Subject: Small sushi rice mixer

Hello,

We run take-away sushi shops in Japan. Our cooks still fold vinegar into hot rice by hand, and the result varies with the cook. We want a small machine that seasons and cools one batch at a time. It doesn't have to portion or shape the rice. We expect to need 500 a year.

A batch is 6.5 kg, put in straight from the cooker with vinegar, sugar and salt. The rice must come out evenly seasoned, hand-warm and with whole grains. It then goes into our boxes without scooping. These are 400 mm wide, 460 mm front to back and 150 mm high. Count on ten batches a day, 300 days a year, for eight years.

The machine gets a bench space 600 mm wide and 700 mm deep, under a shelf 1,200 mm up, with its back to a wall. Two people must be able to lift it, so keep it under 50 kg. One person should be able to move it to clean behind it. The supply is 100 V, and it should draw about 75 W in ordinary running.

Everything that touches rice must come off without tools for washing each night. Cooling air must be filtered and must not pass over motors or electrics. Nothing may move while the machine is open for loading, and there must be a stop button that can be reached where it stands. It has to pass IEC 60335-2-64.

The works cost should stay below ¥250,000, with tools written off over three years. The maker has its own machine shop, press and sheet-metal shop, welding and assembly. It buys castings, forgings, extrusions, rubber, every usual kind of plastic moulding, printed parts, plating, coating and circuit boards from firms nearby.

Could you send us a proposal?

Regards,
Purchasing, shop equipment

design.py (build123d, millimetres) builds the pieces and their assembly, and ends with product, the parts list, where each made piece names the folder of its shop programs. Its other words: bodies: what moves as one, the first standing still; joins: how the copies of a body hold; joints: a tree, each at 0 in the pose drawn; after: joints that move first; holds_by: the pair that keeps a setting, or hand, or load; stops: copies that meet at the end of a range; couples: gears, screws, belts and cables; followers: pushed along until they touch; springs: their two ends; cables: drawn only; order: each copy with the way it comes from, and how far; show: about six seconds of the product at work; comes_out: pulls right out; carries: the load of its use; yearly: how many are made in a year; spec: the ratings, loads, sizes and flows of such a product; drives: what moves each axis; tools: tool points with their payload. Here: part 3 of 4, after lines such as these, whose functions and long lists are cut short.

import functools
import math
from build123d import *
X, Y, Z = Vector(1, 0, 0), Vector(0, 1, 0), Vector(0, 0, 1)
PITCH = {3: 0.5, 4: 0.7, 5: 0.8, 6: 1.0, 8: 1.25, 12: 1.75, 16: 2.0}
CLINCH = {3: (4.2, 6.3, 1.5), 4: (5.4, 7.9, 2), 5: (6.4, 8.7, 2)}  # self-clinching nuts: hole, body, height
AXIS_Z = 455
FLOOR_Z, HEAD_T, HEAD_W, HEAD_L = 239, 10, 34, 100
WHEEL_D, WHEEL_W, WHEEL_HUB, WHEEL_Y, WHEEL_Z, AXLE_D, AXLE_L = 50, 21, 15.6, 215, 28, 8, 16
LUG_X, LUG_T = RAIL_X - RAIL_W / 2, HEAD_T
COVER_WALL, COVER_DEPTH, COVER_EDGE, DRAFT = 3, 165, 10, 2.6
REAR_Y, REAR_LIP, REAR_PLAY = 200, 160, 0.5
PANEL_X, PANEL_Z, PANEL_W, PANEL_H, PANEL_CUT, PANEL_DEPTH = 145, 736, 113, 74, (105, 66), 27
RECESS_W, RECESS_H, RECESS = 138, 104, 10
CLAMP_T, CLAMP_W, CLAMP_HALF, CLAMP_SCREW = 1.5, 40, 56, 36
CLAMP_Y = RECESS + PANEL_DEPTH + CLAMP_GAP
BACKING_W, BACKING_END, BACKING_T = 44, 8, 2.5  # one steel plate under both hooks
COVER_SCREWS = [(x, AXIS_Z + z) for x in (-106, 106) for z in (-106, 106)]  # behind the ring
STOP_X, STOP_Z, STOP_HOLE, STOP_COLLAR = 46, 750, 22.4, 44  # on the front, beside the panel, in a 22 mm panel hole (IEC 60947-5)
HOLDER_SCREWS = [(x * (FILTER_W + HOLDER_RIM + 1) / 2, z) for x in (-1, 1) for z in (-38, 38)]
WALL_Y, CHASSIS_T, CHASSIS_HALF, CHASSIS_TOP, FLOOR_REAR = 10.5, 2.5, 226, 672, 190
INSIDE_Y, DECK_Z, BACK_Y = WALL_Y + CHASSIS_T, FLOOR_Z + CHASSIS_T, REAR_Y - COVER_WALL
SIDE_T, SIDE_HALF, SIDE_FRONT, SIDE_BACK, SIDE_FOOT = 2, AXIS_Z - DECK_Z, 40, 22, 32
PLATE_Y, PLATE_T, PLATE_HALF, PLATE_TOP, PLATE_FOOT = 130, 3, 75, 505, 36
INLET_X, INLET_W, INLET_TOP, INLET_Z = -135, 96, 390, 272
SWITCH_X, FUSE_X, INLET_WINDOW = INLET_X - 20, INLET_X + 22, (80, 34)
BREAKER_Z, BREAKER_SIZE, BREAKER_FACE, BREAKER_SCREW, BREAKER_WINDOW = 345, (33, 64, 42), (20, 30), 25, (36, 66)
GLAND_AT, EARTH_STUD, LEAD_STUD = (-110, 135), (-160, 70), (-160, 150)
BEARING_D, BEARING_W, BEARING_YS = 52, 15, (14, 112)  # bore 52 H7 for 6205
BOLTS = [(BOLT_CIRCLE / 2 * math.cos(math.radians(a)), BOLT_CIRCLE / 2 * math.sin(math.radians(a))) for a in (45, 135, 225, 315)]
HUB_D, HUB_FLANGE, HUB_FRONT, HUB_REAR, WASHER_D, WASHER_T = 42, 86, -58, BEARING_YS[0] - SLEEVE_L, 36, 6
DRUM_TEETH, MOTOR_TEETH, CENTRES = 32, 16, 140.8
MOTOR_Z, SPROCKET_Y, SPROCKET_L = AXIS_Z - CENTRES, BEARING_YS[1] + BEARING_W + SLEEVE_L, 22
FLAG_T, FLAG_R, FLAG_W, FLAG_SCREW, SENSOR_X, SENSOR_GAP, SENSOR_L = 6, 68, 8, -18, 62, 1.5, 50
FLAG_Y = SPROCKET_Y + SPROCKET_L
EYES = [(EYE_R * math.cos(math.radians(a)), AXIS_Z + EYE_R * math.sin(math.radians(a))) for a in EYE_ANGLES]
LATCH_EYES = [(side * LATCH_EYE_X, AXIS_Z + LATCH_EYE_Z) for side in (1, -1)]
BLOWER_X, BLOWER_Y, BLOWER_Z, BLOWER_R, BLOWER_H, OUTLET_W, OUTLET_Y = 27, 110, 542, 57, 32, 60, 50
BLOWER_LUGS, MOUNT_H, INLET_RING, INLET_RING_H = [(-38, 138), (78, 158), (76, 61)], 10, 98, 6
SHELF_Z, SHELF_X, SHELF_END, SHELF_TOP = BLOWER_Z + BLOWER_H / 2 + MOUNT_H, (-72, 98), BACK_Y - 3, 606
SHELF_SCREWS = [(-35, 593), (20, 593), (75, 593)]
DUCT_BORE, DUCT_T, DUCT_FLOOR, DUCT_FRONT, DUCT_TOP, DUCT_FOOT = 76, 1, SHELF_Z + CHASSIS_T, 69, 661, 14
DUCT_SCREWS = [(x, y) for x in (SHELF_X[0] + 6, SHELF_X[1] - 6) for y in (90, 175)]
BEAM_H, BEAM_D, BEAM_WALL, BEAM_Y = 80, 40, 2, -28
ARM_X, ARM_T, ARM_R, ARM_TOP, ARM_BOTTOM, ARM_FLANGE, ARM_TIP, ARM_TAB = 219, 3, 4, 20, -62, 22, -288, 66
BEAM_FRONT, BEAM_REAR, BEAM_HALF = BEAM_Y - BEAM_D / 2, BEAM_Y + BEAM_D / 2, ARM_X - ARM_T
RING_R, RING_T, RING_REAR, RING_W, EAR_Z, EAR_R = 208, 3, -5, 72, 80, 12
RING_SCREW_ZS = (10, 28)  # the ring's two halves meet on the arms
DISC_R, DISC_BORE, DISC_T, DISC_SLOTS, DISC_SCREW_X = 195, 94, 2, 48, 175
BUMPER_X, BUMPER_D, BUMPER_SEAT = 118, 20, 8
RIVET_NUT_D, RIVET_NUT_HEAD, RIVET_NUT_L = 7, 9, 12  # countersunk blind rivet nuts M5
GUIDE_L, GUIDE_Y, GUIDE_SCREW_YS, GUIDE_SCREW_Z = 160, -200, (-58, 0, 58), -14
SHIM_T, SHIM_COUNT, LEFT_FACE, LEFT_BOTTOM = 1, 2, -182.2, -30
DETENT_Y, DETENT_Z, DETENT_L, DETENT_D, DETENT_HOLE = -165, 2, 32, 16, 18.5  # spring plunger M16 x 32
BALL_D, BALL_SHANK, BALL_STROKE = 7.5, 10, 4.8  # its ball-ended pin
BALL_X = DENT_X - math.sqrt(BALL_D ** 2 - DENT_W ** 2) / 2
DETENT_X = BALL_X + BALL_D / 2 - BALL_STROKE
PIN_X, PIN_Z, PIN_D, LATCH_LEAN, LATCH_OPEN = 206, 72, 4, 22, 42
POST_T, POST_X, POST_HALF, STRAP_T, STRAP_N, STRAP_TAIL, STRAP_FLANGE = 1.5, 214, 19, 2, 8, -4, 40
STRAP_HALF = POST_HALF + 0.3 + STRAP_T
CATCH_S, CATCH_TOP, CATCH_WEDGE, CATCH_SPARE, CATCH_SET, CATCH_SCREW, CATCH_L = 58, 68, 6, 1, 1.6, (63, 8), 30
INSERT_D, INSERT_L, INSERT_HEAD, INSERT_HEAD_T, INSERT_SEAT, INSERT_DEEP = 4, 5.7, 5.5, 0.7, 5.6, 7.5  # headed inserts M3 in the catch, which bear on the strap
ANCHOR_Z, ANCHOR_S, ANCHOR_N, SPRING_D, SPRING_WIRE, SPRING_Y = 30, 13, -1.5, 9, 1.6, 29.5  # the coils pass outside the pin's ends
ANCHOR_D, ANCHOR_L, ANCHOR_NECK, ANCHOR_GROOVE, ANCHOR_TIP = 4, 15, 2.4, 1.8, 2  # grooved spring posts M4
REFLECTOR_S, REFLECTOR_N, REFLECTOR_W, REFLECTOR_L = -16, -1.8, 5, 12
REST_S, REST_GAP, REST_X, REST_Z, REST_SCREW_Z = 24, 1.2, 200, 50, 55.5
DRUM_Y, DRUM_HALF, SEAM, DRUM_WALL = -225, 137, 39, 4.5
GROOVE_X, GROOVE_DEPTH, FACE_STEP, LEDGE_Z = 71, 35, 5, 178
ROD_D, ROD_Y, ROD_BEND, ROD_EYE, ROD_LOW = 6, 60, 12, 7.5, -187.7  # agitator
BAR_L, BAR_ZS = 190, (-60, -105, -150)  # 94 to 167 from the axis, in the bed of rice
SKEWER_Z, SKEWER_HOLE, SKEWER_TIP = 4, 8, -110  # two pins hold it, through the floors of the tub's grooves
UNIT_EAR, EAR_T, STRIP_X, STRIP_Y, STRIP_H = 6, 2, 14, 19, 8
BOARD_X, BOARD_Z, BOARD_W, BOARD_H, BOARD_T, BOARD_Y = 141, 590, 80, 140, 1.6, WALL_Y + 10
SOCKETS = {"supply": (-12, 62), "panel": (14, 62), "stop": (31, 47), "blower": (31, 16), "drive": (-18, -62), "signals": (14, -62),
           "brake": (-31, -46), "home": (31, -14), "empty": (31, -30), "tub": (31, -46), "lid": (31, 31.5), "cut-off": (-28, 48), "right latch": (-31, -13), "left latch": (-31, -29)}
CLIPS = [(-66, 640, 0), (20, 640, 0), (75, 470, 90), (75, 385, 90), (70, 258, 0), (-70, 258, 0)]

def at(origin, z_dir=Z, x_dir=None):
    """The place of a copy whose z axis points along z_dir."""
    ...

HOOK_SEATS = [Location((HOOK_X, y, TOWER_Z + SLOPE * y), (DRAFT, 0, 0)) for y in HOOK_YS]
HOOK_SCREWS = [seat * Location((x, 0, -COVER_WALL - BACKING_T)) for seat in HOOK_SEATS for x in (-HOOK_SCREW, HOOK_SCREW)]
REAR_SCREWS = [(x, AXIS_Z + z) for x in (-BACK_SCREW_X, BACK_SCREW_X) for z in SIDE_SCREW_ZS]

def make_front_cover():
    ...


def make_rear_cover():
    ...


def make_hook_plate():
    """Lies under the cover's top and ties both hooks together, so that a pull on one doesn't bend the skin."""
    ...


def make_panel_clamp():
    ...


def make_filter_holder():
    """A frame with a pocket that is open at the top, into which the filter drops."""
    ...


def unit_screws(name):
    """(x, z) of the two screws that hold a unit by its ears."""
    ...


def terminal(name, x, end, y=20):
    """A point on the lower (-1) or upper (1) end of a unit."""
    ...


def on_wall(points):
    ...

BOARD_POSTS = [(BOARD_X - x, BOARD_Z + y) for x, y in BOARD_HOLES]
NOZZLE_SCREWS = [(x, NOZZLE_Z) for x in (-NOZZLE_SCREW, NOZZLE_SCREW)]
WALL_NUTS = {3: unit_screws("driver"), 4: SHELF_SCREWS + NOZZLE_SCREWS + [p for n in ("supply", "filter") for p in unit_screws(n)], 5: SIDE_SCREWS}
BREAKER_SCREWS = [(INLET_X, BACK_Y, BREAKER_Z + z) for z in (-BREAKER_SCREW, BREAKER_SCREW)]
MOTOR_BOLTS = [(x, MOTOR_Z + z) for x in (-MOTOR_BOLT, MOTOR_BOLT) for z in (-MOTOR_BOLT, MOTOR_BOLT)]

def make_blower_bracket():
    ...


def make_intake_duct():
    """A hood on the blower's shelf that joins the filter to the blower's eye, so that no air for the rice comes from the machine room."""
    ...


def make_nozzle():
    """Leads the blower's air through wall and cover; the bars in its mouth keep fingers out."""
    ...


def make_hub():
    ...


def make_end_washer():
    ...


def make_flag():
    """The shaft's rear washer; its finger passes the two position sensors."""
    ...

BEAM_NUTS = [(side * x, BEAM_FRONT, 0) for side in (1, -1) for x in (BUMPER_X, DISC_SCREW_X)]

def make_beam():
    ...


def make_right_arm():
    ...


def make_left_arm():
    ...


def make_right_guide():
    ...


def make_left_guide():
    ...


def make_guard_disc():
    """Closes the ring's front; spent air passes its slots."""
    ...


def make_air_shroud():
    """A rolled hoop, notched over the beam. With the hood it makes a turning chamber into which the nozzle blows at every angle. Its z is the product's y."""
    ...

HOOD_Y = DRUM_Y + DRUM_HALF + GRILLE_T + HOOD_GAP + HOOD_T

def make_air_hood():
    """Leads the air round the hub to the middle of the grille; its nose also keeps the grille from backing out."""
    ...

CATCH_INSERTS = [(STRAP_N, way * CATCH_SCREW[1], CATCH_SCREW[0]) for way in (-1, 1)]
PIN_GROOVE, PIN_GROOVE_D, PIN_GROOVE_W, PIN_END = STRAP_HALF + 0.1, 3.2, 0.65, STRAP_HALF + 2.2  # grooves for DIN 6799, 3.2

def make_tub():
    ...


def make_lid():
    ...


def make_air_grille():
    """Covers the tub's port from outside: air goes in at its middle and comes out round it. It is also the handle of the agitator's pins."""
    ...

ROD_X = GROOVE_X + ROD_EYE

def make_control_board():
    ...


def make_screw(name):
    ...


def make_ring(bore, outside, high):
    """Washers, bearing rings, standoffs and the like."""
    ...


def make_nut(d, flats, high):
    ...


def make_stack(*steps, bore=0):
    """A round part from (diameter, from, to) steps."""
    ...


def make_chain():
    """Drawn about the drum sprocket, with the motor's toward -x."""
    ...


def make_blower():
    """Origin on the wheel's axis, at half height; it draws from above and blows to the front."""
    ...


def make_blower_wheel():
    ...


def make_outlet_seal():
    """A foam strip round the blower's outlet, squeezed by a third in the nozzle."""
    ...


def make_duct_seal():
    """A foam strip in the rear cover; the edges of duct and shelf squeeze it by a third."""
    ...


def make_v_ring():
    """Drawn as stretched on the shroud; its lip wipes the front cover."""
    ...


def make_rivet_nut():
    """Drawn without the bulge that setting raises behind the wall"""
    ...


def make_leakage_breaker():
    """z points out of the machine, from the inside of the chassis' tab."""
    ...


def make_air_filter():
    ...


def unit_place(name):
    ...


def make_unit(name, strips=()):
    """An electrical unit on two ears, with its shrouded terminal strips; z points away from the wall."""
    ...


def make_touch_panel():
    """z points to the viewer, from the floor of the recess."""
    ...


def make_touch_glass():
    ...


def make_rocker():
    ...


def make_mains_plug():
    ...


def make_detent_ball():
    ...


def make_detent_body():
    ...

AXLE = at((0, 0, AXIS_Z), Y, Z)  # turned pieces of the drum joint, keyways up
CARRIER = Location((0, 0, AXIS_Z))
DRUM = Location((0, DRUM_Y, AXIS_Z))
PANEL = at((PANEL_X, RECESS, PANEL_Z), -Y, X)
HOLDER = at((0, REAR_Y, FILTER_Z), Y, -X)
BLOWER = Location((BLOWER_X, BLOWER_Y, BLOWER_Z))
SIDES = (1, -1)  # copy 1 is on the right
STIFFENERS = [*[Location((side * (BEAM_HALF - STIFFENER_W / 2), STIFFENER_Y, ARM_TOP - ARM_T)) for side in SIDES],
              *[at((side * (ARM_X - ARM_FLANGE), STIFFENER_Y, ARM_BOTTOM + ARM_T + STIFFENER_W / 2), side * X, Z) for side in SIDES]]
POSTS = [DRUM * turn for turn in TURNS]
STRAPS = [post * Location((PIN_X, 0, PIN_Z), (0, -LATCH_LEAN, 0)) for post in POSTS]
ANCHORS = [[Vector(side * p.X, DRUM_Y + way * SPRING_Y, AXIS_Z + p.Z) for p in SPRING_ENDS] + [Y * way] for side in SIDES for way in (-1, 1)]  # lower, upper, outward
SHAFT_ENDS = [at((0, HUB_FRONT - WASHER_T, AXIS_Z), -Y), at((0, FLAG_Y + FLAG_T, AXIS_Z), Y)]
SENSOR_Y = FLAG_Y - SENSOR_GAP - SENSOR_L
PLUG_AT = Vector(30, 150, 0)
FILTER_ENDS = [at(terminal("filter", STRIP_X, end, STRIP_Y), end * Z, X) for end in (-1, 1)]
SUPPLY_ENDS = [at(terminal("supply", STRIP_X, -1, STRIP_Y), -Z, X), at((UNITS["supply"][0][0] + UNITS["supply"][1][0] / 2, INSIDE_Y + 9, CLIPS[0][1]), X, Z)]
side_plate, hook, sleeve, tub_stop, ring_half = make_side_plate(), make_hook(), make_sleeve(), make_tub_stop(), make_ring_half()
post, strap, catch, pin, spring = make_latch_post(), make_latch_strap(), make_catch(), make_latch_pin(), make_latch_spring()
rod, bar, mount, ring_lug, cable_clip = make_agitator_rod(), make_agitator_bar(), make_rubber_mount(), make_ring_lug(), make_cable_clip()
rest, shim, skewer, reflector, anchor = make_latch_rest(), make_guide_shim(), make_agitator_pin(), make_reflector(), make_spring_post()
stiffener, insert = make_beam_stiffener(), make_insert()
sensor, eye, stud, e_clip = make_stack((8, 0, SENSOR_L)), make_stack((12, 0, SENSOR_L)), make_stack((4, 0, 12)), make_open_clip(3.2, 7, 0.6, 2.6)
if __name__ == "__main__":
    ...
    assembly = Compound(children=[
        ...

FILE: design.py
        AXLE * Pos(0, 0, SPROCKET_Y) * make_chain(),  # Chain-1
        AXLE * Pos(0, 0, FLAG_Y) * make_flag(),  # Flag-1
        AXLE * Pos(FLAG_SCREW, 0, FLAG_Y + FLAG_T) * make_screw("ISO4762 M4x12"),  # Flag screw-1
        *[place * make_ring(8.4, 15, 0.8) for place in SHAFT_ENDS],  # Shaft lock washer
        *[place * Pos(0, 0, 0.8) * make_screw("ISO4762 M8x20") for place in SHAFT_ENDS],  # Shaft screw
        *[at((side * SENSOR_X, SENSOR_Y, AXIS_Z), Y) * sensor for side in SIDES],  # Position sensor
        *[at((side * SENSOR_X, PLATE_Y + PLATE_T, AXIS_Z), Y) * make_nut(8, 13, 4) for side in SIDES],  # Sensor nut
        *[at((x, -1, z), Y) * eye for x, z in EYES],  # Drum sensor
        *[at(p, Y, X) * make_nut(12, 18, 6) for p in on_wall(EYES)],  # Drum sensor nut
        *[at((x, -1, z), Y) * eye for x, z in LATCH_EYES],  # Latch sensor
        *[at((x, INSIDE_Y + SIDE_T, z), Y, Z) * make_nut(12, 18, 6) for x, z in LATCH_EYES],  # Latch sensor nut

        Location() * make_nozzle(),  # Nozzle-1
        *[at((x, INSIDE_Y + 3, z), Y) * make_screw("ISO7045 M4x8") for x, z in NOZZLE_SCREWS],  # Nozzle screw
        Location() * make_blower_bracket(),  # Blower bracket-1
        *[at((x, INSIDE_Y + CHASSIS_T, z), Y) * make_screw("ISO7045 M4x8") for x, z in SHELF_SCREWS],  # Bracket screw
        *[Location((x, y, SHELF_Z)) * mount for x, y in BLOWER_LUGS],  # Rubber mount
        *[Location((x, y, SHELF_Z + CHASSIS_T)) * make_nut(4, 7, 5) for x, y in BLOWER_LUGS],  # Mount nut
        BLOWER * make_blower(),  # Blower-1
        Location() * make_outlet_seal(),  # Outlet seal-1
        BLOWER * make_blower_wheel(),  # Blower wheel-1
        *[at((x, y, SHELF_Z - MOUNT_H - 4), -Z) * make_screw("ISO7045 M4x8") for x, y in BLOWER_LUGS],  # Blower screw
        Location((BLOWER_X, BLOWER_Y, SHELF_Z - 6)) * make_ring(DUCT_BORE + 2, INLET_RING - 4, 6),  # Inlet seal-1
        Location() * make_intake_duct(),  # Intake duct-1
        *[Location((x, y, DUCT_FLOOR + DUCT_T)) * make_screw("ISO7045 M4x8") for x, y in DUCT_SCREWS],  # Duct screw
        Location() * make_duct_seal(),  # Duct seal-1

        unit_place("supply") * make_unit("supply", SUPPLY_ENDS),  # Power supply-1
        unit_place("filter") * make_unit("filter", FILTER_ENDS),  # Mains filter-1
        at((INLET_X, BACK_Y - CHASSIS_T, BREAKER_Z), Y, -X) * make_leakage_breaker(),  # Leakage breaker-1
        *[at(p, Y) * make_screw("ISO7045 M3x8") for p in BREAKER_SCREWS],  # Breaker screw
        unit_place("driver") * make_unit("driver"),  # Motor driver-1
        *[at((x, INSIDE_Y + EAR_T, z), Y) * make_screw("ISO7045 M4x8") for n in ("supply", "filter") for x, z in unit_screws(n)],  # Unit screw
        *[at((x, INSIDE_Y + EAR_T, z), Y) * make_screw("ISO7045 M3x6") for x, z in unit_screws("driver")],  # Driver screw
        at((BOARD_X, BOARD_Y, BOARD_Z), Y, -X) * make_control_board(),  # Control board-1
        *[at((x, BOARD_Y + BOARD_T, z), Y) * make_screw("ISO7045 M3x6") for x, z in BOARD_POSTS],  # Board screw
        at((SWITCH_X, BACK_Y, INLET_Z), Y, X) * make_rocker(),  # Mains switch-1
        at((FUSE_X, BACK_Y, INLET_Z), Y) * make_stack((10, -32, -10), (12, -10, 0), (16, 0, 3), (13, 3, 10)),  # Fuse holder-1
        at((FUSE_X, BACK_Y - CHASSIS_T, INLET_Z), -Y, X) * make_nut(12, 18, 6),  # Fuse holder nut-1
        at((*GLAND_AT, FLOOR_Z), -Z) * make_stack((16, -8, 0), (21, 0, 3.5), (15.2, 3.5, 5.5), (21, 5.5, 19), (16, 19, 25), bore=7.2),  # Cord gland-1
        Location((*GLAND_AT, DECK_Z)) * make_nut(16, 24, 8),  # Gland nut-1
        Location(PLUG_AT, (0, 0, 90)) * make_mains_plug(),  # Mains plug-1
        *[at((x, INSIDE_Y, z), Y, X) * Rot(0, 0, turn) * cable_clip for x, z, turn in CLIPS],  # Cable clip

        Location() * make_front_cover(),  # Front cover-1
        *[at((x, 0, z), -Y) * make_screw("ISO7380 M4x10") for x, z in COVER_SCREWS],  # Front cover screw
        *[seat * hook for seat in HOOK_SEATS],  # Hook
        HOOK_SEATS[0] * Pos(0, 0, -COVER_WALL - BACKING_T) * make_hook_plate(),  # Hook plate-1
        *[place * Rot(180, 0, 0) * make_screw("TAPPING 4.2x22") for place in HOOK_SCREWS],  # Hook screw
        PANEL * make_touch_panel(),  # Touch panel-1
        PANEL * make_touch_glass(),  # Touch glass-1
        Location((PANEL_X, CLAMP_Y, PANEL_Z)) * make_panel_clamp(),  # Panel clamp-1
        *[at((PANEL_X + x, CLAMP_Y + CLAMP_T, PANEL_Z), Y) * make_screw("ISO7045 M3x8") for x in (-CLAMP_SCREW, CLAMP_SCREW)],  # Panel screw
        Location() * make_rear_cover(),  # Rear cover-1
        *[at((x, REAR_Y, z), Y) * make_screw("ISO7380 M4x8") for x, z in REAR_SCREWS],  # Rear cover screw
        HOLDER * make_filter_holder(),  # Filter holder-1
        *[HOLDER * at((x, y, -COVER_WALL), -Z) * make_screw("ISO7380 M4x12") for x, y in HOLDER_SCREWS],  # Holder screw
        HOLDER * Pos(0, 0, 0.2) * make_air_filter(),  # Air filter-1
        at((STOP_X, 0, STOP_Z), -Y) * make_stack((22, -14, 0), (STOP_COLLAR, 0, 16), (20, 16, 21), (40, 21, 27), (32, 27, 29)),  # Stop button-1
        at((STOP_X, COVER_WALL, STOP_Z), Y) * (make_stack((32, 0, 40)) - make_stack((22, 0, 13))),  # Stop contact block-1

        CARRIER * make_beam(),  # Beam-1
        *[CARRIER * place * stiffener for place in STIFFENERS],  # Beam stiffener
        *[CARRIER * at(p, -Y) * make_rivet_nut() for p in BEAM_NUTS],  # Beam nut
        AXLE * make_air_shroud(),  # Air shroud-1
        AXLE * make_v_ring(),  # V-ring-1
        CARRIER * make_right_arm(),  # Right arm-1
        CARRIER * make_left_arm(),  # Left arm-1
        *[place * post for place in POSTS],  # Latch post
        *[place * rest for place in POSTS],  # Latch rest
        *[place * at((POST_X, 0, REST_SCREW_Z), X) * make_screw("ISO7380 M3x8") for place in POSTS],  # Rest screw
        AXLE * make_hub(),  # Hub-1
        *[at((x, BEAM_FRONT + BEAM_WALL, AXIS_Z + z), Y) * make_ring(6.4, 11, 0.7) for x, z in BOLTS],  # Hub lock washer
        *[at((x, BEAM_FRONT + BEAM_WALL + 0.7, AXIS_Z + z), Y) * make_screw("ISO4762 M6x12") for x, z in BOLTS],  # Hub screw
        AXLE * Pos(0, 0, HUB_FRONT - WASHER_T) * make_end_washer(),  # End washer-1
        at((0, BEAM_FRONT, AXIS_Z), -Y, X) * make_guard_disc(),  # Guard disc-1
        AXLE * Pos(0, 0, HOOD_Y) * make_air_hood(),  # Air hood-1
        *[at((side * DISC_SCREW_X, BEAM_FRONT - DISC_T, AXIS_Z), -Y) * make_screw("ISO7380 M5x12") for side in SIDES],  # Disc screw
        *[at((side * BUMPER_X, BEAM_FRONT - DISC_T, AXIS_Z), -Y) * tub_stop for side in SIDES],  # Tub stop
        *[at((side * BUMPER_X, BEAM_FRONT - DISC_T - BUMPER_SEAT, AXIS_Z), -Y) * make_screw("ISO7380 M5x20") for side in SIDES],  # Tub stop screw
        CARRIER * Pos(0, GUIDE_Y) * make_right_guide(),  # Right guide-1
        CARRIER * Pos(0, GUIDE_Y) * make_left_guide(),  # Left guide-1
        *[at((k * SHIM_T - BEAM_HALF, GUIDE_Y, AXIS_Z), X, Y) * shim for k in range(SHIM_COUNT)],  # Guide shim
        *[at((side * ARM_X, GUIDE_Y + y, AXIS_Z + GUIDE_SCREW_Z), side * X) * make_screw("ISO7380 M5x16") for side in SIDES for y in GUIDE_SCREW_YS],  # Guide screw
        at((DETENT_X, DETENT_Y, AXIS_Z + DETENT_Z), X) * make_detent_body(),  # Ball plunger-1
        at((BALL_X, DETENT_Y, AXIS_Z + DETENT_Z), X) * make_detent_ball(),  # Plunger ball-1
        *[CARRIER * Rot(0, turn, 0) * ring_half for turn in (0, 180)],  # Ring half
        *[at((side * (ARM_X + RING_T), BEAM_Y, AXIS_Z + way * z), side * X) * make_screw("ISO7380 M3x6") for side in SIDES for way in (1, -1) for z in RING_SCREW_ZS],  # Ring screw
        *[place * strap for place in STRAPS],  # Latch strap
        *[place * catch for place in STRAPS],  # Catch
        *[place * at(p, X) * insert for place in STRAPS for p in CATCH_INSERTS],  # Catch insert
        *[place * at((STRAP_N + STRAP_T, way * CATCH_SCREW[1], CATCH_SCREW[0]), X) * make_screw("ISO7380 M3x8") for place in STRAPS for way in (-1, 1)],  # Catch screw
        *[at((side * PIN_X, DRUM_Y, AXIS_Z + PIN_Z), Y) * pin for side in SIDES],  # Latch pin
        *[at((side * PIN_X, DRUM_Y + way * (PIN_GROOVE + 0.025), AXIS_Z + PIN_Z), way * Y, -side * X) * e_clip for side in SIDES for way in (-1, 1)],  # Pin clip
        *[place * at((REFLECTOR_N, side * STRAP_HALF, REFLECTOR_S), side * Y, X) * reflector for side, place in zip(SIDES, STRAPS)],  # Reflector
        *[at(low, out) * anchor for low, high, out in ANCHORS],  # Post anchor
        *[at(high, out) * anchor for low, high, out in ANCHORS],  # Strap anchor
        *[at(low - out * (SPRING_Y - POST_HALF), out, Z) * make_nut(4, 7, 3.2) for low, high, out in ANCHORS],  # Post anchor nut
        *[at(high - out * (SPRING_Y - STRAP_HALF), out, Z) * make_nut(4, 7, 3.2) for low, high, out in ANCHORS],  # Anchor nut
        *[at(low, high - low) * Pos(0, 0, ANCHOR_D / 2) * spring for low, high, out in ANCHORS],  # Latch spring

        DRUM * make_tub(),  # Tub-1
        DRUM * make_lid(),  # Lid-1
        *[DRUM * Pos(0, y, 0) * rod for y in (-ROD_Y, ROD_Y)],  # Agitator rod
        *[DRUM * at((side * (ROD_X - ROD_D), 0, z), Y) * bar for side in SIDES for z in BAR_ZS],  # Agitator bar
        DRUM * at((0, DRUM_HALF, 0), Y, -X) * make_air_grille(),  # Air grille-1
        *[DRUM * at((side * GROOVE_X, SKEWER_TIP, SKEWER_Z), Y) * skewer for side in SIDES],  # Agitator pin
    ])


# ---------------------------------------------------------------- product

WHITE, STAND, GREY, BLACK, STEEL = "#f1f0e8 plastic", "#e8e6da paint", "#8e979b plastic", "black plastic", "stainless steel"

S235, SS304, SS303, GALVANISED, POM, ALUMINIUM = "mild steel S235", "stainless steel 304", "stainless steel 303", "galvanised steel DX51D", "acetal (POM)", "aluminium 6061-T6"


def thread(d, start, end, pitch=None, male=False):
    return {"male": male, "d": d, "pitch": pitch or PITCH[d], "from": list(start), "to": list(end)}


def bought(name, finish, material, grams, *threads, **more):
    return {"bought": name, "finish": finish, "material": material, "grams": grams, **({"threads": list(threads)} if threads else {}), **more}


def copies(name, last, first=1):
    return [f"{name}-{k}" for k in range(first, last + 1)]


def put(names, way=None, travel=30, **more):
    return {"put": [names] if isinstance(names, str) else names, **({"from": list(way), "travel": travel} if way else {}), **more}


def lead(d, colour, *points):
    """A cable on the frame, through (point, direction) pairs."""
    return {"d": d, "finish": f"{colour} rubber", "through": [["frame", list(p), list(Vector(way).normalized())] for p, way in points]}


def pair(d, colours, *points):
    """Two leads side by side."""
    return [lead(d, colour, *[(Vector(p) + Vector(1, 0, 1) * side * 0.65 * d, way) for p, way in points]) for side, colour in zip(SIDES, colours.split())]


def way_in(strip, x):
    """Where a lead enters a terminal strip."""
    return (strip * Pos(x, 0, STRIP_H)).position


def socket(name):
    """Where a lead leaves its socket on the board."""
    return (BOARD_X - SOCKETS[name][0], BOARD_Y + BOARD_T, BOARD_Z + SOCKETS[name][1]), Y


MADE = {
    "Rail": (S235, STAND), "Cross rail": (S235, STAND), "Leg": (S235, STAND), "Head plate": (S235, STAND), "Wheel lug": (S235, STAND), "Wheel": (POM, WHITE),
    "Tray": (SS304, "chrome"), "Chassis": (GALVANISED, "zinc steel"), "Side plate": (GALVANISED, "zinc steel"), "Drive plate": (GALVANISED, "zinc steel"),
    "Blower bracket": (GALVANISED, "zinc steel"), "Nozzle": ("PA12", WHITE), "Bearing housing": (ALUMINIUM, "aluminium"), "Bearing cap": (ALUMINIUM, "aluminium"),
    "Shaft": (SS303, STEEL), "Sleeve": (SS303, STEEL), "Hub": (SS303, STEEL), "End washer": (SS304, STEEL), "Flag": (S235, "zinc steel"),
    "Drum sprocket": ("steel C45", "blackened steel"), "Motor sprocket": ("steel C45", "blackened steel"), "Control board": ("FR4", "green plastic"),
    "Front cover": ("ABS V0", WHITE), "Rear cover": ("ABS V0", WHITE), "Hook": ("HDPE", "#ececf0 plastic"), "Panel clamp": (SS304, STEEL), "Filter holder": (POM, WHITE),
    "Beam": (SS304, STEEL), "Right arm": (SS304, STEEL), "Left arm": (SS304, STEEL), "Latch post": (SS304, STEEL), "Guard disc": (SS304, STEEL), "Tub stop": (POM, BLACK),
    "Right guide": (POM, BLACK), "Left guide": (POM, BLACK), "Ring half": ("PP", WHITE), "Latch strap": (SS304, STEEL), "Catch": (POM, BLACK), "Latch rest": (POM, BLACK), "Latch pin": (SS303, STEEL),
    "Latch spring": (SS304, STEEL), "Tub": ("HDPE", GREY), "Lid": ("HDPE", GREY), "Agitator rod": (SS304, STEEL), "Agitator bar": (SS304, STEEL),
    "Agitator pin": (SS304, STEEL), "Air grille": (SS304, STEEL), "Air shroud": (SS304, STEEL), "Air hood": (SS304, STEEL), "Intake duct": (SS304, STEEL),
    "Guide shim": (SS304, STEEL), "Hook plate": (GALVANISED, "zinc steel"), "Beam stiffener": (SS304, STEEL),
}
STAINLESS_STANDARD = {
    "Tray screw": "ISO4762 M4x8", "Cap screw": "ISO10642 M6x20", "Shaft screw": "ISO4762 M8x20", "Front cover screw": "ISO7380 M4x10", "Rear cover screw": "ISO7380 M4x8",
    "Hook screw": "TAPPING 4.2x22", "Holder screw": "ISO7380 M4x12", "Hub screw": "ISO4762 M6x12", "Disc screw": "ISO7380 M5x12", "Tub stop screw": "ISO7380 M5x20",
    "Guide screw": "ISO7380 M5x16", "Ring screw": "ISO7380 M3x6", "Catch screw": "ISO7380 M3x8", "Pin clip": "DIN6799 3.2", "Post anchor nut": "ISO4032 M4",
    "Anchor nut": "ISO4032 M4", "Rest screw": "ISO7380 M3x8", "Earth stud": "STUD M4x12", "Earth nut": "ISO4032 M4", "Breaker screw": "ISO7045 M3x8",
    "Mount nut": "ISO10511 M4",
}
STANDARD = {
    "Cover standoff": "STANDOFF M4x10", "Board standoff": "STANDOFF M3x10", "Side plate screw": "ISO4762 M5x8",
    "Leg bolt": "ISO4762 M8x20", "Bearing inner ring": "BEARING 6205", "Bearing outer ring": "BEARING 6205", "Housing screw": "ISO4762 M6x14", "Drive plate screw": "ISO4762 M5x8",
    "Motor washer": "ISO7089 M6", "Motor bolt": "ISO4017 M6x16", "Set screw": "ISO4026 M5x6", "Flag screw": "ISO4762 M4x12", "Sensor nut": "ISO4035 M8x1",
    "Drum sensor nut": "ISO4035 M12x1", "Latch sensor nut": "ISO4035 M12x1", "Duct screw": "ISO7045 M4x8", "Nozzle screw": "ISO7045 M4x8", "Bracket screw": "ISO7045 M4x8", "Blower screw": "ISO7045 M4x8", "Unit screw": "ISO7045 M4x8",
    "Driver screw": "ISO7045 M3x6", "Board screw": "ISO7045 M3x6", "Panel screw": "ISO7045 M3x8", "Mains switch": "SWITCH rocker", "Cord gland": "GLAND M16", "Gland nut": "ISO4035 M16x1.5",
    **{f"M{d} clinch nut": f"CLINCH M{d}" for d in CLINCH}, "Floor nut": "CLINCH M5", "Side plate nut": "CLINCH M4", "Fuse holder nut": "ISO4035 M12x1",
}
GEARMOTOR = "brushless geared motor 24 V 30 W, 100:1, 20 rpm, 8.4 N m, with Hall sensors and power-off brake"
FAN, TOUCH = "centrifugal blower 120 x 32 with brushless motor, 24 V 20 W", "touch panel 3.8 inch 24 V 2 W, RS-232"
PLUNGER, STOP = "spring plunger M16 x 32 with locking patch, stainless, ball-ended pin 7.5, stroke 5, 22 to 50 N", "emergency stop button 22 mm, latching, two positive-opening NC contacts, 24 V 6 A"
SUPPLY, MAINS_FILTER = "enclosed power supply 100-240 V to 24 V 4.5 A 100 W, on mounting ears", "mains filter 250 V 3 A, plastic case with shrouded terminals, earthed through its ears"
UNITS_BOUGHT = {
    "Leg washer": bought("thick washer DIN 6340 8.4", "zinc steel", "steel C45", 11),
    "Shaft lock washer": bought("toothed lock washer DIN 6798 A 8.4", STEEL, SS304, 0.8),
    "Hub lock washer": bought("toothed lock washer DIN 6798 A 6.4", STEEL, SS304, 0.4),
    "Earthing brush": bought("shaft earthing brush M6 with sprung silver-graphite pin, 3 N", STEEL, SS303, 5, thread(6, (0, 0, 0), (0, 0, -10), male=True)),
    "Outlet seal": bought("self-adhesive silicone foam strip 5 x 1.5", "white rubber", "foam", 0.4),
    "Inlet seal": bought("self-adhesive silicone foam ring 78 x 94 x 6", "white rubber", "foam", 3),
    "Duct seal": bought("self-adhesive silicone foam strip 8 x 4.5", "white rubber", "foam", 2),
    "V-ring": bought("V-ring VL-190, free bore 171, food-grade FKM", "black rubber", "rubber FKM", 25),
    "Beam nut": bought("countersunk blind rivet nut M5 x 12, knurled, A2", STEEL, SS304, 2, thread(5, (0, 0, -5), (0, 0, -RIVET_NUT_L))),
    "Catch insert": bought("headed heat-set insert M3 x 5.7, knurled, for a 4 hole, stainless", STEEL, SS303, 0.4, thread(3, (0, 0, 0), (0, 0, -INSERT_L))),
    "Reflector": bought("self-adhesive retro-reflective tape 5 x 12, for polarised light", "white plastic", "acrylic", 0.03),
    **{name: bought("grooved post for tension springs M4 x 15, stainless", STEEL, SS304, 1.3, thread(ANCHOR_D, (0, 0, -ANCHOR_TIP), (0, 0, ANCHOR_TIP - ANCHOR_L), male=True))
       for name in ("Post anchor", "Strap anchor")},
    "Latch sensor": bought("polarised retro-reflective photoelectric sensor M12 x 1, laser class 1, 24 V, NPN", STEEL, SS303, 30, thread(12, (0, 0, 0), (0, 0, SENSOR_L), 1, True)),
    "Wheel axle": bought("shoulder screw ISO 7379 8 x 16, M6", STEEL, SS304, 13, thread(6, (0, 0, 0), (0, 0, -9.5), male=True)),
    "Foot": bought("rubber foot 26 x 8.5 with M6 stud", "black rubber", "rubber", 10, thread(6, (0, 0, 0), (0, 0, 10), male=True)),
    "Toothed washer": bought("toothed lock washer DIN 6798 A 4.3", STEEL, SS304, 0.2),
    "Earth lug": bought("ring terminal M4", "tin", "copper", 1),
    "Circlip": bought("circlip DIN 472 52 x 2", "blackened steel", "spring steel", 9, flexible=True),
    "Lip seal": bought("shaft seal DIN 3760 32 x 45 x 7, food-grade FKM", "black rubber", "rubber FKM", 9),
    "Slinger": bought("slinger ring for a 32 shaft, 52 x 2, silicone", "white rubber", "silicone", 3),
    "Hub key": bought("parallel key DIN 6885 A 8 x 7 x 36", STEEL, SS304, 15),
    "Sprocket key": bought("parallel key DIN 6885 A 8 x 7 x 18", STEEL, SS304, 7),
    "Chain": bought("roller chain ANSI 35, 54 links", "blackened steel", "steel C45", 165),
    "Gearmotor": bought(GEARMOTOR, "dark grey paint", "aluminium A380", 1900, *[thread(6, (x, z - MOTOR_Z, 0), (x, z - MOTOR_Z, -16)) for x, z in MOTOR_BOLTS]),
    "Gearmotor shaft": bought(GEARMOTOR, "steel", "steel C45", 85),
    "Position sensor": bought("inductive sensor M8 x 1, 24 V, NPN, 2 mm", STEEL, SS303, 20, thread(8, (0, 0, 0), (0, 0, SENSOR_L), 1, True)),
    "Drum sensor": bought("photoelectric sensor M12 x 1 that sees only from 70 to 110 mm, 24 V, NPN", STEEL, SS303, 30, thread(12, (0, 0, 0), (0, 0, SENSOR_L), 1, True)),
    "Rubber mount": bought("rubber mount 10 x 10, M4 stud and M4 nut", "black rubber", "rubber", 4, thread(4, (0, 0, 0), (0, 0, 10), male=True), thread(4, (0, 0, -MOUNT_H), (0, 0, 5 - MOUNT_H))),
    "Blower": bought(FAN, BLACK, "PBT-GF30", 220), "Blower wheel": bought(FAN, BLACK, "PBT-GF30", 60),
    "Power supply": bought(SUPPLY, "aluminium", "aluminium 5052-H32", 335),
    "Mains filter": bought(MAINS_FILTER, BLACK, "PBT-GF30 V0", 100),
    "Leakage breaker": bought("earth-leakage breaker, two-pole, 100 V 6 A 15 mA, for panel mounting", "light grey plastic", "PBT-GF30 V0", 130,
                              *[thread(3, (0, y, 0), (0, y, -8)) for y in (-BREAKER_SCREW, BREAKER_SCREW)]),
    "Motor driver": bought("brushless motor driver 24 V, 2.1 A rated, current limit set to 3.2 A", "aluminium", "aluminium 5052-H32", 100),
    "Fuse holder": bought("panel fuse holder M12 x 1 with fuse 5 x 20, T 3.15 A 250 V", BLACK, "PBT-GF30 V0", 10, thread(12, (0, 0, 0), (0, 0, -10), 1, True)),
    "Mains plug": bought("mains plug 125 V 7 A with earth, moulded on its cord", BLACK, "PVC", 25),
    "Cable clip": bought("self-adhesive cable clip 17 x 15", "white plastic", "PA6", 1),
    "Touch panel": bought(TOUCH, BLACK, "PC-ABS V0", 160, *[thread(3, (x, 0, -PANEL_DEPTH), (x, 0, 8 - PANEL_DEPTH)) for x in (-CLAMP_SCREW, CLAMP_SCREW)]),
    "Touch glass": bought(TOUCH, "#343844 plastic", "glass", 10),
    "Air filter": bought("framed stainless mesh air filter 120 x 100 x 4", STEEL, SS304, 45),
    "Stop button": bought(STOP, "red plastic", "PA6", 30, thread(22, (0, 0, 0), (0, 0, -14), 1, True)),
    "Stop contact block": bought(STOP, BLACK, "PA6", 25, thread(22, (0, 0, 0), (0, 0, 13), 1)),
    "Ball plunger": bought(PLUNGER, STEEL, SS303, 28, thread(DETENT_D, (0, 0, 0), (0, 0, -DETENT_L), male=True)), "Plunger ball": bought(PLUNGER, STEEL, "stainless steel 420", 4),
}
OPEN = {"right latch": LATCH_OPEN, "left latch": LATCH_OPEN}
LID_LIFT, TUB_PULL, GRILLE_PULL, AGITATOR_LIFT = 160, 260, 250, 235
HANDS = ((1, "right"), (2, "left"))
WALL_NUT_NAMES = [name for d, places in WALL_NUTS.items() for name in copies(f"M{d} clinch nut", len(places))]
ROCKER, FUSE = Vector(SWITCH_X, BACK_Y - 17, INLET_Z), Vector(FUSE_X, BACK_Y - 32, INLET_Z)
BREAKER_IN, BREAKER_OUT = (Vector(INLET_X, BACK_Y - 27, BREAKER_Z + end * BREAKER_SIZE[1] / 2) for end in (1, -1))
CLIP_HIGH, CORD_END, STOP_END = INSIDE_Y + 9, Vector(*GLAND_AT, 262), Vector(STOP_X, COVER_WALL + 40, STOP_Z)
TUB_EYE, LID_EYE, RIGHT_EYE, LEFT_EYE = [((x, SENSOR_L - 1, z), -Y) for x, z in EYES + LATCH_EYES]

product = {
    "name": "Sushi rice mixer",
    "yearly": 500,
    "pieces": {
        **{name: {"folder": name.lower().replace(" ", "_"), "material": material, "finish": finish} for name, (material, finish) in MADE.items()},
        **{name: {"bought": size, "finish": STEEL, "material": SS304} for name, size in STAINLESS_STANDARD.items()},
        **{name: {"bought": size} for name, size in STANDARD.items()},
        **UNITS_BOUGHT,
    },
    "bodies": {
        "frame": ["Rail-1"],
        "carrier": ["Shaft-1", *copies("Bearing inner ring", 2), *copies("Sleeve", 2), "Slinger-1", "Hub key-1", "Sprocket key-1", "Drum sprocket-1", "Flag-1", "Flag screw-1",
                    *copies("Shaft screw", 2), *copies("Shaft lock washer", 2), *copies("Hub lock washer", 4), *copies("Beam nut", 4), *copies("Latch rest", 2), *copies("Rest screw", 2),
                    "Beam-1", "Right arm-1", "Left arm-1", *copies("Latch post", 2), "Hub-1", *copies("Hub screw", 4), "End washer-1", "Guard disc-1",
                    *copies("Disc screw", 2), *copies("Tub stop", 2), *copies("Tub stop screw", 2), "Right guide-1", "Left guide-1", *copies("Guide screw", 6), "Ball plunger-1",
                    *copies("Ring half", 2), *copies("Ring screw", 8), *copies("Latch pin", 2), *copies("Pin clip", 4), *copies("Post anchor", 4), *copies("Post anchor nut", 4), *copies("Latch spring", 4),
                    "Air shroud-1", "V-ring-1", "Air hood-1", *copies("Guide shim", SHIM_COUNT), *copies("Beam stiffener", 4)],
        "motor output": ["Gearmotor shaft-1", "Motor sprocket-1", "Set screw-1"],
        "blower wheel": ["Blower wheel-1"],
        "tub": ["Tub-1"],
        "lid": ["Lid-1"],
        "agitator": [*copies("Agitator rod", 2), *copies("Agitator bar", 6)],
        "grille": ["Air grille-1", *copies("Agitator pin", 2)],
        "detent ball": ["Plunger ball-1"],
        **{f"{hand} latch": [f"Latch strap-{k}", f"Catch-{k}", f"Reflector-{k}", *[name for kind in ("Catch insert", "Catch screw", "Strap anchor", "Anchor nut") for name in copies(kind, 2 * k, 2 * k - 1)]] for k, hand in HANDS},
        "right wheel": ["Wheel-1"],
        "left wheel": ["Wheel-2"],
    },
    "joins": [
        # Screws in metal that turns, the motor bolts and the set screw take food-grade thread lock, which is not listed
        # Stand: MIG fillets. Carrier and grille: TIG. Agitator: resistance welds at the crossings.
        *[[cross, rail, "weld"] for cross in copies("Cross rail", 3) for rail in copies("Rail", 2)],
        *[[f"Leg-{k}", f"{other}-{2 if k < 3 else 1}", "weld"] for k in (1, 2, 3, 4) for other in ("Rail", "Head plate")],
        *[[f"Wheel lug-{k}", f"Rail-{k}", "weld"] for k in (1, 2)],
        ["Right arm-1", "Beam-1", "weld"], ["Left arm-1", "Beam-1", "weld"], ["Latch post-1", "Right arm-1", "weld"], ["Latch post-2", "Left arm-1", "weld"],
        *[[name, "Beam-1", "weld"] for name in copies("Beam stiffener", 4)], ["Beam stiffener-3", "Right arm-1", "weld"], ["Beam stiffener-4", "Left arm-1", "weld"],
        *[[bar, rod, "weld"] for bar in copies("Agitator bar", 6) for rod in copies("Agitator rod", 2)],
        ["Air shroud-1", "Beam-1", "weld"], ["Air hood-1", "Guard disc-1", "weld"], *[[pin, "Air grille-1", "weld"] for pin in copies("Agitator pin", 2)],
        *[[name, "Chassis-1", "press"] for name in (*copies("Cover standoff", 4), *copies("Board standoff", 6), *copies("Earth stud", 2), *copies("Floor nut", 2), *WALL_NUT_NAMES)],
        *[[f"Side plate nut-{k}", f"Side plate-{1 if k < 4 else 2}", "press"] for k in range(1, 7)],
        *[[nut, "Beam-1", "crimp"] for nut in copies("Beam nut", 4)],
        *[[name, f"Catch-{k}", "press"] for k in (1, 2) for name in copies("Catch insert", 2 * k, 2 * k - 1)],
        *[[ring, "Shaft-1", "press"] for ring in copies("Bearing inner ring", 2)],
        ["Lip seal-1", "Bearing cap-1", "press"], ["Slinger-1", "Sleeve-1", "press"], ["V-ring-1", "Air shroud-1", "press"], ["Mains switch-1", "Chassis-1", "snap"],
        *[[clip, "Chassis-1", "glue"] for clip in copies("Cable clip", len(CLIPS))],
        ["Air filter-1", "Filter holder-1", "rests"], ["Touch glass-1", "Touch panel-1", "glue"], ["Outlet seal-1", "Blower-1", "glue"],
        ["Inlet seal-1", "Blower bracket-1", "glue"], ["Duct seal-1", "Rear cover-1", "glue"], *[[f"Reflector-{k}", f"Latch strap-{k}", "glue"] for k in (1, 2)],
        *[["Tray-1", rail, "rests"] for rail in copies("Rail", 2)],
    ],
    "joints": [
        {"name": "drum", "type": "hinge", "on": "frame", "moves": "carrier", "at": [0, BEARING_YS[0], AXIS_Z], "axis": [0, 1, 0]},
        {"name": "motor", "type": "hinge", "on": "frame", "moves": "motor output", "at": [0, PLATE_Y, MOTOR_Z], "axis": [0, 1, 0]},
        {"name": "blower", "type": "hinge", "on": "frame", "moves": "blower wheel", "at": [BLOWER_X, BLOWER_Y, BLOWER_Z], "axis": [0, 0, 1]},
        # Shut, a strap lies on the lid by its catch; without the lid it goes 3 degrees further, onto its rest
        *[{"name": f"{hand} latch", "type": "hinge", "on": "carrier", "moves": f"{hand} latch", "at": [side * PIN_X, DRUM_Y, AXIS_Z + PIN_Z], "axis": [0, side, 0], "range": [0, LATCH_OPEN]}
          for side, hand in ((1, "right"), (-1, "left"))],
        {"name": "tub", "type": "slide", "on": "carrier", "moves": "tub", "at": [0, DRUM_Y, AXIS_Z], "axis": [0, -1, 0], "range": [0, TUB_PULL], "comes_out": True, "after": OPEN,
         "holds_by": ["Plunger ball-1", "Tub-1"]},
        # Lifted, lid and agitator are in the hand. In place, the catches hold the lid; the grille's pins hold the agitator, and come out only when the tub is off the machine
        {"name": "lid", "type": "slide", "on": "tub", "moves": "lid", "at": [0, DRUM_Y, AXIS_Z + SEAM], "axis": [0, 0, 1], "range": [0, LID_LIFT], "comes_out": True, "after": OPEN, "holds_by": "hand"},
        {"name": "grille", "type": "slide", "on": "tub", "moves": "grille", "at": [0, DRUM_Y, AXIS_Z + SKEWER_Z], "axis": [0, 1, 0], "range": [0, GRILLE_PULL], "comes_out": True, "after": {**OPEN, "tub": TUB_PULL}},
        {"name": "agitator", "type": "slide", "on": "tub", "moves": "agitator", "at": [0, DRUM_Y, AXIS_Z + SKEWER_Z], "axis": [0, 0, 1], "range": [0, AGITATOR_LIFT], "comes_out": True,
         "after": {**OPEN, "tub": TUB_PULL, "lid": LID_LIFT, "grille": GRILLE_PULL}, "holds_by": "hand"},
        {"name": "detent", "type": "slide", "on": "carrier", "moves": "detent ball", "at": [BALL_X, DETENT_Y, AXIS_Z + DETENT_Z], "axis": [-1, 0, 0], "range": [0, BALL_STROKE]},
        *[{"name": f"{hand} wheel", "type": "hinge", "on": "frame", "moves": f"{hand} wheel", "at": [side * LUG_X, WHEEL_Y, WHEEL_Z], "axis": [1, 0, 0]} for side, hand in ((1, "right"), (-1, "left"))],
    ],
    "stops": [
        *[{"joint": f"{hand} latch", "at": angle, "between": between} for k, hand in HANDS
          for angle, between in ((0, [f"Catch-{k}", "Lid-1"]), (LATCH_OPEN, [f"Latch strap-{k}", f"Latch post-{k}"]))],
        {"joint": "tub", "at": 0, "between": ["Tub-1", "Tub stop-1"]},
        {"joint": "lid", "at": 0, "between": ["Lid-1", "Tub-1"]},
        {"joint": "grille", "at": 0, "between": ["Air grille-1", "Tub-1"]},
        {"joint": "agitator", "at": 0, "between": ["Agitator rod-1", "Tub-1"]},
    ],
    "couples": [{"follows": "motor", "drive": "drum", "between": ["Motor sprocket-1", "Drum sprocket-1"], "belt": "Chain-1", "ratio": DRUM_TEETH / MOTOR_TEETH}],
    "followers": [{"joint": "detent", "between": ["Plunger ball-1", "Tub-1"], "toward": -1}],
    "springs": [{"copy": f"Latch spring-{k}", "from": ["carrier", list(low)], "to": ["right latch" if low.X > 0 else "left latch", list(high)]} for k, (low, high, _) in enumerate(ANCHORS, 1)],
    "drives": [
        {"joint": "drum", "by": ["Gearmotor-1", "Gearmotor shaft-1"], "rated": 16, "peak": 24, "speed": 60, "brake": True},
        {"joint": "blower", "by": ["Blower-1", "Blower wheel-1"], "rated": 0.04, "peak": 0.06, "speed": 18000},
    ],
    "tools": [{"on": "Tub-1", "at": [0, DRUM_Y, AXIS_Z - 140], "payload_kg": 6.5}],
    # Rails
    #   100 V, 0.75 A in use, 1.3 A at most: plug, cord, leakage breaker, fuse (live core), two-pole switch, filter, supply. The cord's earth core has its own stud; filter and supply are earthed through their ears.
    #   24 V, 4.5 A from the supply: board socket J1. 5 V, 0.1 A from the board's regulator: controller, line driver, buzzer.
    # Loads and inputs
    #   Drive rail: 24 V through the stop button's power contact (J13), then relay K1. The controller reads the rail back, and won't start if it is live while K1 is off.
    #   Drum motor, 2.1 A, limited to 3.2 A (24 N m; with all other loads 4.5 A): drive rail, J2, motor driver, motor cable with the Hall leads. The driver's run, direction, speed, pulse and alarm lines: J3.
    #   Brake, 0.2 A: drive rail, Q2, J4. Blower, 0.85 A: drive rail, Q3, J5. Position sensors: J6, J7. Tub sensor: J8. Lid sensor: J12. Latch sensors: J14, J15. Touch panel, 0.1 A and RS-232: J9.
    #   Stop button: one contact opens the drive rail itself, the other (J10) K1's coil. Motor and blower drop and the brake closes; only the panel starts them again.
    #   Its plugs (J13: JST NV, 10 A; J10: Micro-Fit 3.0) fit no other socket; supply and motor driver take JST VH, the other leads JST XH.
    #   The four light sensors are read at home (+-1.4 degrees, by Hall pulses from the flag's edge), before the start and on each turn. The drum turns only with the tub in and both latches shut; mixing needs the lid too.
    #   Without the lid it makes only its slow half turn for emptying, while a key is held. The brush earths shaft and carrier.
    # Leads are drawn to the foot of their socket or terminal, without their plugs
    "cables": [
        lead(6.5, "black", (PLUG_AT + (-38, 0, 12), -X), ((-30, 175, 8), Y), ((0, 200, 30), (1, 0, 1)), ((15, 200, 90), Z), ((-30, 190, 200), (-1, 0, 0.4)), ((-85, 180, 165), -Z), ((-45, 175, 125), X),
             ((-5, 168, 165), Z), ((-45, 160, 205), -X), ((-80, 155, 165), -Z), ((-50, 140, 130), X), ((-20, 125, 155), Z), ((-60, 120, 180), -X), ((-90, 128, 178), (-1, 0.3, 0.2)),
             ((*GLAND_AT, 210), Z), (CORD_END, Z)),
        lead(2, "black", (CORD_END + (-1.2, -1, 0), Z), ((-116, 130, 360), Z), ((-122, 150, 402), Y), (BREAKER_IN + X * 8, -Z)),
        lead(2, "white", (CORD_END + (-1.2, 1.2, 0), Z), ((-132, 136, 360), Z), ((-140, 152, 402), Y), (BREAKER_IN - X * 8, -Z)),
        lead(2, "green", (CORD_END + (1.2, 0, 0), Z), ((-104, 112, 290), -Y), ((-102, 78, 268), -Z), ((-122, 70, 248), (-1, 0, -0.4)), ((EARTH_STUD[0] + 16, EARTH_STUD[1], DECK_Z + 2), -X)),
        lead(2, "black", (BREAKER_OUT + X * 8, -Z), ((-116, 150, 290), (0.3, -0.5, -1)), (FUSE + (2.5, 0, 0), Y)),
        lead(2, "black", (FUSE + (-2.5, 0, 0), -Y), ((-135, 150, 268), -X), (ROCKER + (2.5, 0, -1.2), Y)),
        lead(2, "white", (BREAKER_OUT - X * 8, -Z), ((-160, 158, 288), (-0.3, -0.3, -1)), (ROCKER + (-2.5, 0, -1.2), Y)),
        lead(2, "black", (ROCKER + (2.5, 0, 1.2), -Y), ((-148, 125, 300), (0, -1, 1)), ((-125, 100, 380), (0.2, -0.6, 1)), (way_in(FILTER_ENDS[0], 4), Z)),
        lead(2, "white", (ROCKER + (-2.5, 0, 1.2), -Y), ((-156, 125, 300), (0, -1, 1)), ((-133, 100, 380), (0.2, -0.6, 1)), (way_in(FILTER_ENDS[0], -4), Z)),
        lead(2, "black", (way_in(FILTER_ENDS[1], 4), Z), (way_in(SUPPLY_ENDS[0], 4), Z)),
        lead(2, "white", (way_in(FILTER_ENDS[1], -4), Z), (way_in(SUPPLY_ENDS[0], -4), Z)),
        lead(3, "#14503c", ((LEAD_STUD[0] + 16, LEAD_STUD[1], FLOOR_Z - 2), X), ((-128, 175, 205), (0, 0.6, -1)), ((-145, 215, 120), (-0.3, 0.2, -1)), ((-165, 228, 45), (-0.1, 0, -1)),
             ((-160, 200, 3), -Y), ((-130, 160, 3), X)),
        *pair(2.6, "red black", (way_in(SUPPLY_ENDS[1], 0) - X * 1.7, X), ((20, CLIP_HIGH, 640), X), ((95, 55, 640), (1, 0.3, 0)), ((130, 66, 648), X), (socket("supply")[0], -Y)),
        lead(4, "grey", socket("panel"), ((128, 70, 668), (0, 0.6, 1)), ((135, 72, 702), (0, -0.6, 1)), ((PANEL_X, RECESS + PANEL_DEPTH, PANEL_Z - 26), -Y)),
        *pair(1.8, "yellow yellow", socket("stop"), ((112, 85, 637), Y), ((96, 105, 690), (-0.3, 0, 1)), (STOP_END - Z * 8, -Y)),
        *pair(2.6, "red red", socket("cut-off"), ((162, 70, 630), (-0.2, 1, -0.2)), ((150, 125, 665), (-0.4, 0.2, 1)), ((92, 130, 745), (-1, 0, 0.4)), (STOP_END + Z * 8, -Y)),
        *pair(1.8, "red black", socket("blower"), ((112, 75, 590), (0, 1, -0.6)), ((105, 105, 550), (-0.5, 0.3, -1)), ((BLOWER_X + BLOWER_R - 5, BLOWER_Y, BLOWER_Z - 6), -X)),
        *pair(2.6, "red black", socket("drive"), ((159, 58, 505), -Z), (terminal("driver", 14, 1), -Z)),
        lead(4, "grey", socket("signals"), ((127, 55, 505), -Z), (terminal("driver", -14, 1), -Z)),
        lead(7, "black", (terminal("driver", -16, -1, 18), -Z), ((100, 45, 320), (-1, 0.2, -0.2)), ((46, 56, MOTOR_Z), -X)),
        *pair(1.8, "blue blue", socket("brake"), ((176, 58, 520), -Z), ((178, 55, 400), -Z), ((120, 32, 305), -X), ((46, 34, MOTOR_Z), -X)),
        lead(3, "grey", socket("home"), ((106, 62, 555), -Z), ((86, 30, 500), -Z), ((80, CLIP_HIGH, 470), -Z), ((78, 45, 440), Y), ((SENSOR_X, SENSOR_Y, AXIS_Z), Y)),
        lead(3, "grey", socket("empty"), ((102, 52, 542), -Z), ((80, 28, 500), -Z), ((75, CLIP_HIGH, 470), -Z), ((65, 50, 412), (-0.5, 1, -0.3)), ((0, 70, 402), -X), ((-58, 85, 435), (-0.2, 0.6, 1)), ((-SENSOR_X, SENSOR_Y, AXIS_Z), Y)),
        lead(3, "grey", socket("tub"), ((100, 42, 528), (-0.5, 0, -1)), ((73, 26, 500), -Z), ((70, CLIP_HIGH, 470), -Z), ((72, CLIP_HIGH, 385), -Z), ((96, CLIP_HIGH, 290), -Z), ((70, CLIP_HIGH, 261), -X),
             ((-70, CLIP_HIGH, 261), -X), ((-112, 55, 292), (-0.4, 0.6, 1)), ((-128, 76, 335), Z), TUB_EYE),
        lead(3, "grey", socket("lid"), ((92, 60, 621), -X), ((14, 63, 620), -X), LID_EYE),
        lead(3, "grey", socket("right latch"), ((184, 66, 565), (0.5, 0.6, -0.6)), ((203, 78, 530), (0.3, 0, -1)), RIGHT_EYE),
        lead(3, "grey", socket("left latch"), ((186, 52, 535), (0.2, 0, -1)), ((186, 40, 400), -Z), ((150, CLIP_HIGH, 275), (-1, 0, -0.7)), ((70, CLIP_HIGH, 255), -X), ((-70, CLIP_HIGH, 255), -X),
             ((-165, 40, 295), (-0.6, 0.3, 1)), ((-195, 72, 440), Z), ((-206, 76, 492), Z), LEFT_EYE),
    ],
    "order": [
        put(copies("Rail", 2)), put(copies("Cross rail", 3), Z), put(copies("Wheel lug", 2), Y), put(copies("Leg", 4), Z), put(copies("Head plate", 2), Z),
        put(copies("Foot", 4), -Z, 15),
        *[put(f"{name}-{k}", -side * X, 35) for k, side in enumerate(SIDES, 1) for name in ("Wheel", "Wheel axle")],
        put("Tray-1", Z, 40), put(copies("Tray screw", 2), X, 15), put(copies("Tray screw", 4, 3), -X, 15),
        {"group": "chassis", "steps": [put("Chassis-1"), put(copies("Cover standoff", 4), Y, 15), put(copies("Board standoff", 6), -Y, 15), put("Earth stud-1", -Z, 15), put("Earth stud-2", Z, 15),
                                       put(WALL_NUT_NAMES, -Y, 10), put(copies("Floor nut", 2), -Z, 10)]},
        *[{"group": f"side {k}", "steps": [put(f"Side plate-{k}"), put(copies("Side plate nut", 3 * k, 3 * k - 2), -Y, 10)]} for k in (1, 2)],
        put("@chassis", Z), put("@side 1", Z, 440), put("@side 2", Z, 440), put(copies("Side plate screw", 6), Y, 15),
        *[put(copies(name, k + 1, k), path=[[0, 0, 180], [way * 40, 0, 0], [0, 130, 0]]) for name in ("Leg washer", "Leg bolt") for k, way in ((1, 1), (3, -1))],
        {"group": "shaft", "steps": [put("Shaft-1"), put(["Bearing inner ring-1", "Bearing outer ring-1"], -Y, 90)]},
        {"group": "spindle", "steps": [put("Bearing housing-1"), put("Circlip-1", -Y, 25), put("@shaft", -Y, 160), put(["Bearing inner ring-2", "Bearing outer ring-2"], Y, 60),
                                       put("Earthing brush-1", -X, 25)]},
        put("@spindle", Y, 80),
        {"group": "cap", "steps": [put("Bearing cap-1"), put("Lip seal-1", Y, 20)]},
        put("@cap", -Y, 75), put(copies("Cap screw", 4), -Y, 25), put("Sleeve-1", -Y, 75), put("Slinger-1", -Y, 60),
        put([*copies("Drum sensor", 2), *copies("Latch sensor", 2)], Y, 20), put(copies("Latch sensor nut", 2), Y, 40),
        put(copies("Drum sensor nut", 2), path=[[0, 40, 0], [0, 0, 330]]), put("Nozzle-1", Y, 20), put(copies("Nozzle screw", 2), Y, 12),
        put(copies("Cable clip", len(CLIPS)), Y, 200), put(["Power supply-1", "Mains filter-1", "Motor driver-1", "Control board-1"], Y, 200),
        put([*copies("Unit screw", 4), *copies("Driver screw", 2), *copies("Board screw", 6)], Y, 60),
        {"group": "drive", "steps": [put("Drive plate-1"), put(["Gearmotor-1", "Gearmotor shaft-1"], -Y, 45), put(copies("Motor washer", 4), Y, 10), put(copies("Motor bolt", 4), Y, 20),
                                     put(copies("Position sensor", 2), -Y, 45), put(copies("Sensor nut", 2), Y, 40)]},
        put("@drive", Y, 180), put(copies("Housing screw", 4), Y, 20), put(copies("Drive plate screw", 2), Z, 12),
        put("Sleeve-2", Y, 45), put("Sprocket key-1", Z, 10), put(["Drum sprocket-1", "Motor sprocket-1"], Y, 30), put("Set screw-1", Z, 10), put("Chain-1", in_place="wound"),
        put("Flag-1", Y, 10), put("Shaft lock washer-2", Y, 10), put(["Shaft screw-2", "Flag screw-1"], Y, 25),
